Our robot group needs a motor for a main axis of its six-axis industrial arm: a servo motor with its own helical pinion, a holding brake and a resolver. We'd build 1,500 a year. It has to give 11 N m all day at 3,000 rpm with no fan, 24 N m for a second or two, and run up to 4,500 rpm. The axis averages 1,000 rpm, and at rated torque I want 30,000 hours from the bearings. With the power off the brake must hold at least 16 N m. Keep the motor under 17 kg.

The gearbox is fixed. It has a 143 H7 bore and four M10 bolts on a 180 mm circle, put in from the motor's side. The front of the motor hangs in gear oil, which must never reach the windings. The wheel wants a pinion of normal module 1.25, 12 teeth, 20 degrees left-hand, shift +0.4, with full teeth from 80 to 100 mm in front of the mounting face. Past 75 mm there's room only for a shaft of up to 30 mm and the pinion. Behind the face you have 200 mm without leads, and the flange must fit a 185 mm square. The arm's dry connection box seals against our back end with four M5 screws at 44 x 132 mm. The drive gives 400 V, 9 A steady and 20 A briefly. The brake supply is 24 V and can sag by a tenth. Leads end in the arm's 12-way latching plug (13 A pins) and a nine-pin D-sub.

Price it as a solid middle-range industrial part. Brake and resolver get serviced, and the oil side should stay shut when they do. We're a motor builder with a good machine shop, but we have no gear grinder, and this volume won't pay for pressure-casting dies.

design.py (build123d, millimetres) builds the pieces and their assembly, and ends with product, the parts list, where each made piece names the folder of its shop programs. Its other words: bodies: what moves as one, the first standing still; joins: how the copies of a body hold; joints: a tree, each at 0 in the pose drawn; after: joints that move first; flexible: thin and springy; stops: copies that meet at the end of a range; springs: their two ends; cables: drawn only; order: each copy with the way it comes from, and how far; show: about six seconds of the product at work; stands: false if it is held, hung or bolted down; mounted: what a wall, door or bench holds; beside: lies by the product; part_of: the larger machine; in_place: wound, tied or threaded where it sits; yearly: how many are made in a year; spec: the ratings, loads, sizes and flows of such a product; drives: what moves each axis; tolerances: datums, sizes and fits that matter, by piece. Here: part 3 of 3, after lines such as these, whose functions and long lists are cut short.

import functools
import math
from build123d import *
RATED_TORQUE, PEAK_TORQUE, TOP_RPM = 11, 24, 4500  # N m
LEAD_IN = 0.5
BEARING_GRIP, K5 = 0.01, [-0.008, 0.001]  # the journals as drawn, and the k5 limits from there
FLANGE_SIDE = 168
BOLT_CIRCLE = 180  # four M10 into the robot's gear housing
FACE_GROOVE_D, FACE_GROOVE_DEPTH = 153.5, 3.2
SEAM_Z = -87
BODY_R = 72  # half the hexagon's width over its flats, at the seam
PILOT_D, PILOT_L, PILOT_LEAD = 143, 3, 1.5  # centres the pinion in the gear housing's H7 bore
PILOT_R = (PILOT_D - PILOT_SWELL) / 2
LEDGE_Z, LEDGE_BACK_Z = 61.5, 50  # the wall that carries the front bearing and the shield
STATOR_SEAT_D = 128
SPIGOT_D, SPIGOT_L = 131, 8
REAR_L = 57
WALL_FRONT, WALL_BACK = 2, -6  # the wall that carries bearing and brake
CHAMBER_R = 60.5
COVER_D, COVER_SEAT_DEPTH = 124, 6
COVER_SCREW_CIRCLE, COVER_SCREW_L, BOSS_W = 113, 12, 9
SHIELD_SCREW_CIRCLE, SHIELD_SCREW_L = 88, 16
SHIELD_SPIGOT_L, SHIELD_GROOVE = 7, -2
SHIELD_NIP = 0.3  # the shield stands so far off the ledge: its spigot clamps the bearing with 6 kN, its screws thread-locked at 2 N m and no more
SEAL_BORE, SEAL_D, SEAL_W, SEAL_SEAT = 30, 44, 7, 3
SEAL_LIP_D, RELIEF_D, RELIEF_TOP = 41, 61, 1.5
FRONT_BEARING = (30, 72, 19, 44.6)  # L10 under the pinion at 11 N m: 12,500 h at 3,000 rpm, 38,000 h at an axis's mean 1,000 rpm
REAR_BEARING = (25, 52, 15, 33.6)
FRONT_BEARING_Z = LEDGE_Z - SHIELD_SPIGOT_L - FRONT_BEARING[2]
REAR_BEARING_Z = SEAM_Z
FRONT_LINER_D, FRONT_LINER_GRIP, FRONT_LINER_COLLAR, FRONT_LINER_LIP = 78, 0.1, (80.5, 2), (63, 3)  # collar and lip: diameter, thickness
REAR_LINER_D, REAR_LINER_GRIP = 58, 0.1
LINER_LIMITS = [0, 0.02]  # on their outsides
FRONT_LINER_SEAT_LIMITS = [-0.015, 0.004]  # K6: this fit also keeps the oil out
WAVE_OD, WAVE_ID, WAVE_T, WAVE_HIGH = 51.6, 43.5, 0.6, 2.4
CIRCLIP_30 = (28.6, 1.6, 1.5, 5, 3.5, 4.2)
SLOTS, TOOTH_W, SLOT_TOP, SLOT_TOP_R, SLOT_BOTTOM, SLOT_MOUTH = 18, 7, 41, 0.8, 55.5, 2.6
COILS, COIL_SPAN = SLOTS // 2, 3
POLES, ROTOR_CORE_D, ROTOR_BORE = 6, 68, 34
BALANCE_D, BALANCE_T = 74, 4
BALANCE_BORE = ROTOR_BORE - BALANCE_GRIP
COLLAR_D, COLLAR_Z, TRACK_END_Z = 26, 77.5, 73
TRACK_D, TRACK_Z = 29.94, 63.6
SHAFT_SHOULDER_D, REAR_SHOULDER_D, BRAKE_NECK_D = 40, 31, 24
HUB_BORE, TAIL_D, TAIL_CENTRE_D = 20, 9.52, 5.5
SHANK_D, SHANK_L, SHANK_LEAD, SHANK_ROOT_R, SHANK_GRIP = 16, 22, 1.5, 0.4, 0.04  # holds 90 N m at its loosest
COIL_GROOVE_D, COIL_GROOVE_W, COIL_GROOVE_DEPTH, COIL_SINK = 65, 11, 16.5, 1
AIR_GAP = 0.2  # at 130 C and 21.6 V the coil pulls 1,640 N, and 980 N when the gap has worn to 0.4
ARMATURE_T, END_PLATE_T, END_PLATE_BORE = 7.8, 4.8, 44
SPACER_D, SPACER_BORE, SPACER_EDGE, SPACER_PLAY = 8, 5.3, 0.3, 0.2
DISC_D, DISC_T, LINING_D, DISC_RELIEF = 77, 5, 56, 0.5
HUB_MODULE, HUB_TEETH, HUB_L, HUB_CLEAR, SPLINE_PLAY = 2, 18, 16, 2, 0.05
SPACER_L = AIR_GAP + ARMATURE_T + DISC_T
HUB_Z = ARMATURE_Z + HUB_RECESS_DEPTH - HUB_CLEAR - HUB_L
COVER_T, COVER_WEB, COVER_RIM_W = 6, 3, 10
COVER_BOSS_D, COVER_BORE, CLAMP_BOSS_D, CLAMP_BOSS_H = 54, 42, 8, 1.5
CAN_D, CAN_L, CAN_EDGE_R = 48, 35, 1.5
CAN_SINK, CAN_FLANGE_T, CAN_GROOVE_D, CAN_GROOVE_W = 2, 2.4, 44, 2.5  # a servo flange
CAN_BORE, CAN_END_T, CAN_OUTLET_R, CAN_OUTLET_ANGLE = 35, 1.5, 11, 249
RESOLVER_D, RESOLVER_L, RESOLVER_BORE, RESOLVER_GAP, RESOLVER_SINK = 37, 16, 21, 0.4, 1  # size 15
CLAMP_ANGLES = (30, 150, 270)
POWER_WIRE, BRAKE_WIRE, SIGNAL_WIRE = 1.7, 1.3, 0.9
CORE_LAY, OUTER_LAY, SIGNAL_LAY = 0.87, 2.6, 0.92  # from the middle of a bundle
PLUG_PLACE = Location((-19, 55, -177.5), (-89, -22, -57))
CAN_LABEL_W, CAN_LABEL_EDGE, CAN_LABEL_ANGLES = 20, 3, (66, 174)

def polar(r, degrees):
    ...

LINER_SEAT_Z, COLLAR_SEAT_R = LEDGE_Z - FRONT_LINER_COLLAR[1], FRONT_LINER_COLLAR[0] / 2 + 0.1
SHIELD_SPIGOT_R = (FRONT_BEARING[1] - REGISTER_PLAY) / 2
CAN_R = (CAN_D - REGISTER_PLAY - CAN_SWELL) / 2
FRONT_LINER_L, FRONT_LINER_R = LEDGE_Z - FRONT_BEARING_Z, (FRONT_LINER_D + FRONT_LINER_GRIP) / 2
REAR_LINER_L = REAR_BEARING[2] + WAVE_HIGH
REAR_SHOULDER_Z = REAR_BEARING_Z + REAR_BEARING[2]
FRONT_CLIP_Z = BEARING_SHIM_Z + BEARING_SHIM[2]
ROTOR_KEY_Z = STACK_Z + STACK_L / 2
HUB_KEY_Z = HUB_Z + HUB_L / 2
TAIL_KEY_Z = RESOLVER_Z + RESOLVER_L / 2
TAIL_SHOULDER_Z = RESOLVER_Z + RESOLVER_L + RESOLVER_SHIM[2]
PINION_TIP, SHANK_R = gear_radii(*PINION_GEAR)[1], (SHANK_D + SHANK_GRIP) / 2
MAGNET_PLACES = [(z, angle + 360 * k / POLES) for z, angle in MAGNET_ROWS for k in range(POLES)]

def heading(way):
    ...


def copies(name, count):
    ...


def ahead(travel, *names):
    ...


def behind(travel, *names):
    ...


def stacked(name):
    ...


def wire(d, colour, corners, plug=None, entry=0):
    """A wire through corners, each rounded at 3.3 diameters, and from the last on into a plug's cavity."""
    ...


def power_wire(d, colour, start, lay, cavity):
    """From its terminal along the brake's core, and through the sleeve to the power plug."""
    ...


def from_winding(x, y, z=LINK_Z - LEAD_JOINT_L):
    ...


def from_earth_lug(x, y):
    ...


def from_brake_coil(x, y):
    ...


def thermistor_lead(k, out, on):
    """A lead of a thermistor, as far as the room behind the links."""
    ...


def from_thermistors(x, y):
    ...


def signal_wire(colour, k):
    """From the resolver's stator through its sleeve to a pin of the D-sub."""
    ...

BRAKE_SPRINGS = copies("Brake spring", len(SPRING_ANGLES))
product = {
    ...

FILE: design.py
    # The robot's cabinet holds the inverter, the brake relay, the resolver board and the stop circuit, which cuts the inverter and the 24 V.
    # Motor rail: inverter, 3 x 400 V, 9 A rated, 20 A for a second or two; power plug, red U, white V and dark blue W, to the winding. Earth: green, to its lug.
    # Each of these four has two pins and two PTFE wires of 1 mm2, so that a 13 A pin carries 10 A at the peak.
    # Brake rail: brake relay, 24 V DC, 1.25 A; power plug, two light blue wires of 0.5 mm2, to the coil.
    # Thermistors, three in series: the drive's PTC input, 2.5 V, 2 mA; power plug, two black wires.
    # Resolver: measuring board, 7 V at 4 kHz, 50 mA; D-sub, three pairs (excitation, sine, cosine) in one sleeve.
    "cables": [
        power_wire(POWER_WIRE, "red plastic", from_winding, (CORE_LAY, 90), (0, -1.5)),
        power_wire(POWER_WIRE, "red plastic", from_winding, (OUTER_LAY, 70), (0, -0.5)),
        power_wire(POWER_WIRE, "white plastic", from_winding, (CORE_LAY, 270), (1, -1.5)),
        power_wire(POWER_WIRE, "white plastic", from_winding, (OUTER_LAY, 190), (1, -0.5)),
        power_wire(POWER_WIRE, "dark blue plastic", from_winding, (OUTER_LAY, 150), (-1, -1.5)),
        power_wire(POWER_WIRE, "dark blue plastic", from_winding, (OUTER_LAY, 110), (-1, -0.5)),
        power_wire(POWER_WIRE, "green plastic", from_earth_lug, (OUTER_LAY, 350), (0, 0.5)),
        power_wire(POWER_WIRE, "green plastic", from_earth_lug, (OUTER_LAY, 30), (1, 0.5)),
        power_wire(BRAKE_WIRE, "#2a8fe0 plastic", from_brake_coil, (OUTER_LAY, 228), (-1, 1.5)),
        power_wire(BRAKE_WIRE, "#2a8fe0 plastic", from_brake_coil, (OUTER_LAY, 312), (-1, 0.5)),
        power_wire(SIGNAL_WIRE, "black plastic", from_thermistors, (OUTER_LAY, 258), (0, 1.5)),
        power_wire(SIGNAL_WIRE, "black plastic", from_thermistors, (OUTER_LAY, 282), (1, 1.5)),
        wire(SIGNAL_WIRE, "black plastic", [*thermistor_lead(0, -0.6, 0), *thermistor_lead(1, 0, -0.6)[::-1]]),
        wire(SIGNAL_WIRE, "black plastic", [*thermistor_lead(1, 0, 0.6), *thermistor_lead(2, -0.6, 0)[::-1]]),
        *[signal_wire(f"{colour} plastic", k) for k, colour in enumerate(("yellow", "white", "blue", "black", "red", "red"))],
    ],
    "order": [
        {"put": ["Main housing-1"]},
        ahead(45, "Front liner-1"),
        {"put": ["Stator dowel-1"], "from": [0, 0, -1], "travel": 15},
        {"group": "stator", "steps": [
            *stacked("Stator lamination"),
            behind(90, *copies("Slot liner", SLOTS)),
            behind(90, *copies("Slot wedge", SLOTS)),  # they go in behind the coils, in the same stroke
            {"put": ["Stator winding-1"], "in_place": "wound"},
            {"put": copies("Phase separator", 2 * COILS), "in_place": "tied"},  # laid between the end turns before these are laced
            behind(10, *copies("Thermistor", 3)),
            behind(15, "Lead sleeve-1")]},
        behind(130, "@stator"),
        {"group": "rotor core", "steps": stacked("Rotor lamination")},
        {"group": "rotor", "steps": [
            {"put": ["Shaft-1"]},
            ahead(35, "Pinion-1"),
            behind(185, "Balancing ring-1"),
            {"put": ["Rotor key-1"], "from": [0, 0, 1], "travel": 12},
            behind(180, "@rotor core"),
            behind(100, "Balancing ring-2"),
            *[{"put": [name], "from": heading(polar(1, angle)), "travel": 10} for name, (_, angle) in zip(copies("Magnet", 2 * POLES), MAGNET_PLACES)],
            *[{"put": [name], "in_place": "wound"} for name in copies("Rotor tape", 2)],
            behind(90, "Rear bearing inner ring-1", "Rear bearing outer ring-1"),
            {"put": ["Hub key-1"], "from": [0, 0, 1], "travel": 10}]},
        ahead(70, "Front bearing inner ring-1", "Front bearing outer ring-1"),  # pushed by its outer ring to the liner's lip
        # A tube anvil in the open nose backs the inner ring, the ram bears on the shaft's tail shoulder, and the housing floats: no press force passes the balls.
        behind(205, "@rotor"),  # between the centres of a fixture, which holds it against the magnets' pull
        ahead(50, "Bearing shim-1"),
        ahead(50, "Bearing circlip-1"),
        {"group": "shield", "steps": [{"put": ["Front shield-1"]}, behind(10, "Shield O-ring-1")]},
        ahead(50, "@shield"),
        ahead(25, *copies("Shield screw, thread lock", 3)),
        {"group": "rear", "steps": [{"put": ["Rear housing-1"]}, ahead(20, "Rear liner-1"), ahead(15, "Seam O-ring-1"), ahead(25, "Wave spring-1")]},
        behind(90, "@rear"),
        behind(60, *copies("Case screw, thread lock", 4)),
        behind(55, "Earth lug-1"),
        behind(55, "Earth lock washer-1"),
        behind(55, "Earth screw-1"),
        # the disc is centred on a dummy hub while the bolts draw the brake shut
        {"group": "brake", "steps": [
            {"put": ["Brake core-1"]},
            behind(20, "Brake coil-1"),
            behind(20, *BRAKE_SPRINGS),
            behind(10, "Brake armature-1"),
            behind(15, *copies("Brake spacer", 3)),
            behind(10, "Friction disc-1"),
            behind(10, "Brake end plate-1"),
            behind(32, *copies("Brake bolt, thread lock", 3))]},
        behind(70, "@brake"),
        behind(65, *copies("Core screw, thread lock", 3)),
        behind(40, "Brake hub-1"),
        behind(25, "Hub circlip-1"),
        behind(25, "Rear cover-1"),
        behind(20, *copies("Cover screw, thread lock", 4)),
        behind(20, "Resolver shim-1"),
        {"put": ["Resolver key-1"], "from": [0, 0, 1], "travel": 6},
        behind(20, "Resolver rotor-1"),
        behind(5, "Resolver washer-1"),
        behind(14, "Resolver screw, thread lock-1"),
        {"group": "can", "steps": [{"put": ["Resolver can-1"]}, ahead(20, "Resolver stator-1"), {"put": ["Resolver label-1"], "from": heading(polar(1, sum(CAN_LABEL_ANGLES) / 2)), "travel": 15}]},
        # Phasing: with the brake lifted, a direct current from U to V and W holds the rotor, and the can is turned to the resolver's zero, then clamped and marked.
        behind(26, "@can"),
        *[{"put": [name], "path": [[0, *polar(3, a)], [-10, 0, 0]]} for name, a in zip(copies("Resolver clamp", 3), CLAMP_ANGLES)],
        behind(12, *copies("Clamp screw, thread lock", 3)),
        {"group": "power lead", "steps": [{"put": ["Power sleeve-1"]}, ahead(40, "Power strain relief-1")]},
        behind(36, "@power lead"),
        {"group": "signal lead", "steps": [{"put": ["Signal sleeve-1"]}, ahead(14, "Signal strain relief-1")]},
        behind(10, "@signal lead"),
        ahead(45, "Shaft seal-1"),
        ahead(110, "Flange O-ring-1"),
        behind(30, "Power plug-1", *copies("Power plug pin", 12)),
        {"put": ["Plug label-1"], "from": heading(Plane(PLUG_PLACE).x_dir), "travel": 3},
        behind(30, "Signal plug shell-1", "Signal plug insert-1"),
        {"put": ["Hot surface label-1", "Shock label-1"], "from": [0, 0, 1], "travel": 10},
    ],
    "show": [{"move": {"brake": AIR_GAP}, "seconds": 0.5}, {"move": {"shaft": 720}, "seconds": 2.5}, {"move": {"shaft": 0}, "seconds": 2.5}, {"move": {"brake": 0}, "seconds": 0.5}],
    "tolerances": {
        "Main housing": {"general": "ISO 2768-mK", "datums": [[0, FLANGE_SIDE / 2 - 2, 0], [0, PILOT_R, PILOT_L / 2]], "features": [
            {"at": [0, PILOT_R, PILOT_L / 2], "size": "h6"}, {"at": [0, FRONT_LINER_D / 2, LEDGE_BACK_Z], "size": FRONT_LINER_SEAT_LIMITS, "position": 0.03},
            {"at": [0, SPIGOT_D / 2, SEAM_Z + SPIGOT_L / 2], "size": "H6", "position": 0.04}, {"at": [0, STATOR_SEAT_D / 2, 0], "size": "H7", "position": 0.05},
            {"at": [0, FACE_GROOVE_D / 2, -FACE_GROOVE_DEPTH], "place": 0.05, "ra": 1.6}, {"at": [0, BODY_R - 2, SEAM_Z], "place": 0.1},
            {"at": [0, FRONT_LINER_D / 2 + 0.8, LINER_SEAT_Z], "place": 0.05}, {"at": [0, SHIELD_SCREW_CIRCLE / 2, LEDGE_Z], "place": 0.05}]},
        "Rear housing": {"general": "ISO 2768-mK", "datums": [[0, BODY_R - 2, 0], [0, SPIGOT_D / 2, 1.5]], "features": [
            {"at": [0, SPIGOT_D / 2, 1.5], "size": "h6"}, {"at": [0, REAR_LINER_D / 2, REAR_BEARING[2] / 2], "size": "H6", "position": 0.02},
            {"at": [0, COVER_D / 2, 4 - REAR_L], "size": "H6", "position": 0.03}, {"at": [0, WAVE_ID / 2, -WAVE_HIGH], "place": 0.05},
            {"at": [0, COIL_GROOVE_D / 2, WALL_BACK], "place": 0.1}, {"at": [0, CHAMBER_R + 0.7, COVER_SEAT_DEPTH - REAR_L], "place": 0.1}]},
        "Front liner": {"general": "ISO 2768-mK", "datums": [[0, FRONT_LINER_R + 0.8, LINER_SEAT_Z - FRONT_BEARING_Z], [0, FRONT_LINER_R, FRONT_LINER_L / 2]], "features": [
            {"at": [0, FRONT_LINER_R, FRONT_LINER_L / 2], "size": LINER_LIMITS}, {"at": [0, FRONT_BEARING[1] / 2, FRONT_BEARING[2] / 2], "size": "JS6", "position": 0.02, "ra": 0.8},
            {"at": [0, FRONT_BEARING[1] / 2 - 2, 0], "place": 0.05}]},

        "Rear liner": {"general": "ISO 2768-mK", "datums": [[0, REAR_LINER_D / 2 - 1.5, 0], [0, REAR_LINER_D / 2, REAR_LINER_L / 2]], "features": [
            {"at": [0, REAR_LINER_D / 2, REAR_LINER_L / 2], "size": LINER_LIMITS}, {"at": [0, REAR_BEARING[1] / 2, REAR_LINER_L / 2], "size": "H6", "position": 0.02, "ra": 0.8}]},
        "Front shield": {"general": "ISO 2768-mK", "datums": [[0, RELIEF_D / 2 + 2, -SHIELD_SPIGOT_L], [0, SHIELD_SPIGOT_R, 1.3 - SHIELD_SPIGOT_L]], "features": [
            {"at": [0, SHIELD_SPIGOT_R, 1.3 - SHIELD_SPIGOT_L], "size": "h7"}, {"at": [0, SEAL_D / 2, SEAL_SEAT + SEAL_W / 2], "size": "H8", "position": 0.05},
            {"at": [0, SHIELD_SCREW_CIRCLE / 2, SHIELD_NIP], "place": 0.05}]},
        "Rear cover": {"general": "ISO 2768-mK", "datums": [[0, COVER_SCREW_CIRCLE / 2, 0], [0, COVER_D / 2, 3 - COVER_T]], "features": [
            {"at": [0, COVER_D / 2, 3 - COVER_T], "size": "h6"}, {"at": [0, CAN_D / 2, 1 - COVER_T], "size": "H6", "position": 0.02},
            {"at": [0, COVER_BORE / 2 + 1, CAN_SINK - COVER_T], "place": 0.05}]},
        "Resolver can": {"general": "ISO 2768-mK", "datums": [[0, CAN_GROOVE_D / 2, 0], [0, CAN_R, -CAN_SINK / 2]], "features": [
            {"at": [0, CAN_R, -CAN_SINK / 2], "size": "h6"}, {"at": [0, RESOLVER_D / 2, -RESOLVER_L / 2], "size": "H6", "position": 0.02},
            {"at": [0, CAN_BORE / 2 + 0.5, -RESOLVER_SINK - RESOLVER_L], "place": 0.05}]},
        "Shaft": {"general": "ISO 2768-mK", "datums": [[0, SHAFT_SHOULDER_D / 2 - 2, FRONT_BEARING_Z], [0, FRONT_BEARING[0] / 2, FRONT_BEARING_Z + 10]], "features": [
            {"at": [0, FRONT_BEARING[0] / 2, FRONT_BEARING_Z + 10], "size": K5, "ra": 0.4}, {"at": [0, REAR_BEARING[0] / 2, REAR_BEARING_Z + 8], "size": K5, "position": 0.015, "ra": 0.4},
            {"at": [0, TRACK_D / 2, TRACK_Z + 5], "size": "h8", "position": 0.02, "ra": 0.4}, {"at": [0, SHANK_D / 2, COLLAR_Z - SHANK_L / 2], "size": "H6", "position": 0.015},
            {"at": [0, -HUB_BORE / 2, HUB_KEY_Z], "size": "h6"}, {"at": [0, -TAIL_D / 2, TAIL_KEY_Z], "size": "h5", "position": 0.015},
            {"at": [0, REAR_SHOULDER_D / 2 - 1.5, REAR_SHOULDER_Z], "place": 0.1}, {"at": [0, BRAKE_NECK_D / 2 - 1, HUB_Z + HUB_L], "place": 0.1},
            {"at": [0, TAIL_D / 2 + 2, TAIL_SHOULDER_Z], "place": 0.1}, {"at": [0, -ROTOR_BORE / 2, ROTOR_KEY_Z], "size": "h6"},
            {"at": [0, (CIRCLIP_30[0] + FRONT_BEARING[0]) / 4, FRONT_CLIP_Z + CIRCLIP_30[1]], "place": 0.1}]},
        "Balancing ring": {"general": "ISO 2768-mK", "datums": [[0, BALANCE_D / 2 - 2, 0]], "features": [{"at": [0, BALANCE_BORE / 2, BALANCE_T / 2], "size": "H6"}]},
        "Pinion": {"general": "ISO 2768-mK", "datums": [[SHANK_R + 1, 0, 0], [SHANK_R, 0, -1]], "features": [{"at": [SHANK_R, 0, -1], "size": "js5", "ra": 0.8}]},
        # these three set the brake's air gap
        "Brake spacer": {"general": "ISO 2768-mK", "datums": [[0, SPACER_BORE / 2 + LEAD_IN, 0]], "features": [{"at": [0, SPACER_BORE / 2 + LEAD_IN, SPACER_L], "place": 0.03}]},
        "Brake armature": {"general": "ISO 2768-mK", "datums": [[0, COIL_GROOVE_D / 2, 0]], "features": [{"at": [0, COIL_GROOVE_D / 2, ARMATURE_T], "place": 0.02}]},
        "Friction disc": {"general": "ISO 2768-mK", "datums": [[0, COIL_GROOVE_D / 2, 0]], "features": [{"at": [0, COIL_GROOVE_D / 2, DISC_T], "place": 0.04}]},
    },
    "spec": {"grams": 14000, "volts": 400, "rpm": TOP_RPM, "loads": [{"joint": "shaft", "newton_metres": PEAK_TORQUE}], "mates": [["Main housing-1", f"PCD {BOLT_CIRCLE}"]]},
}
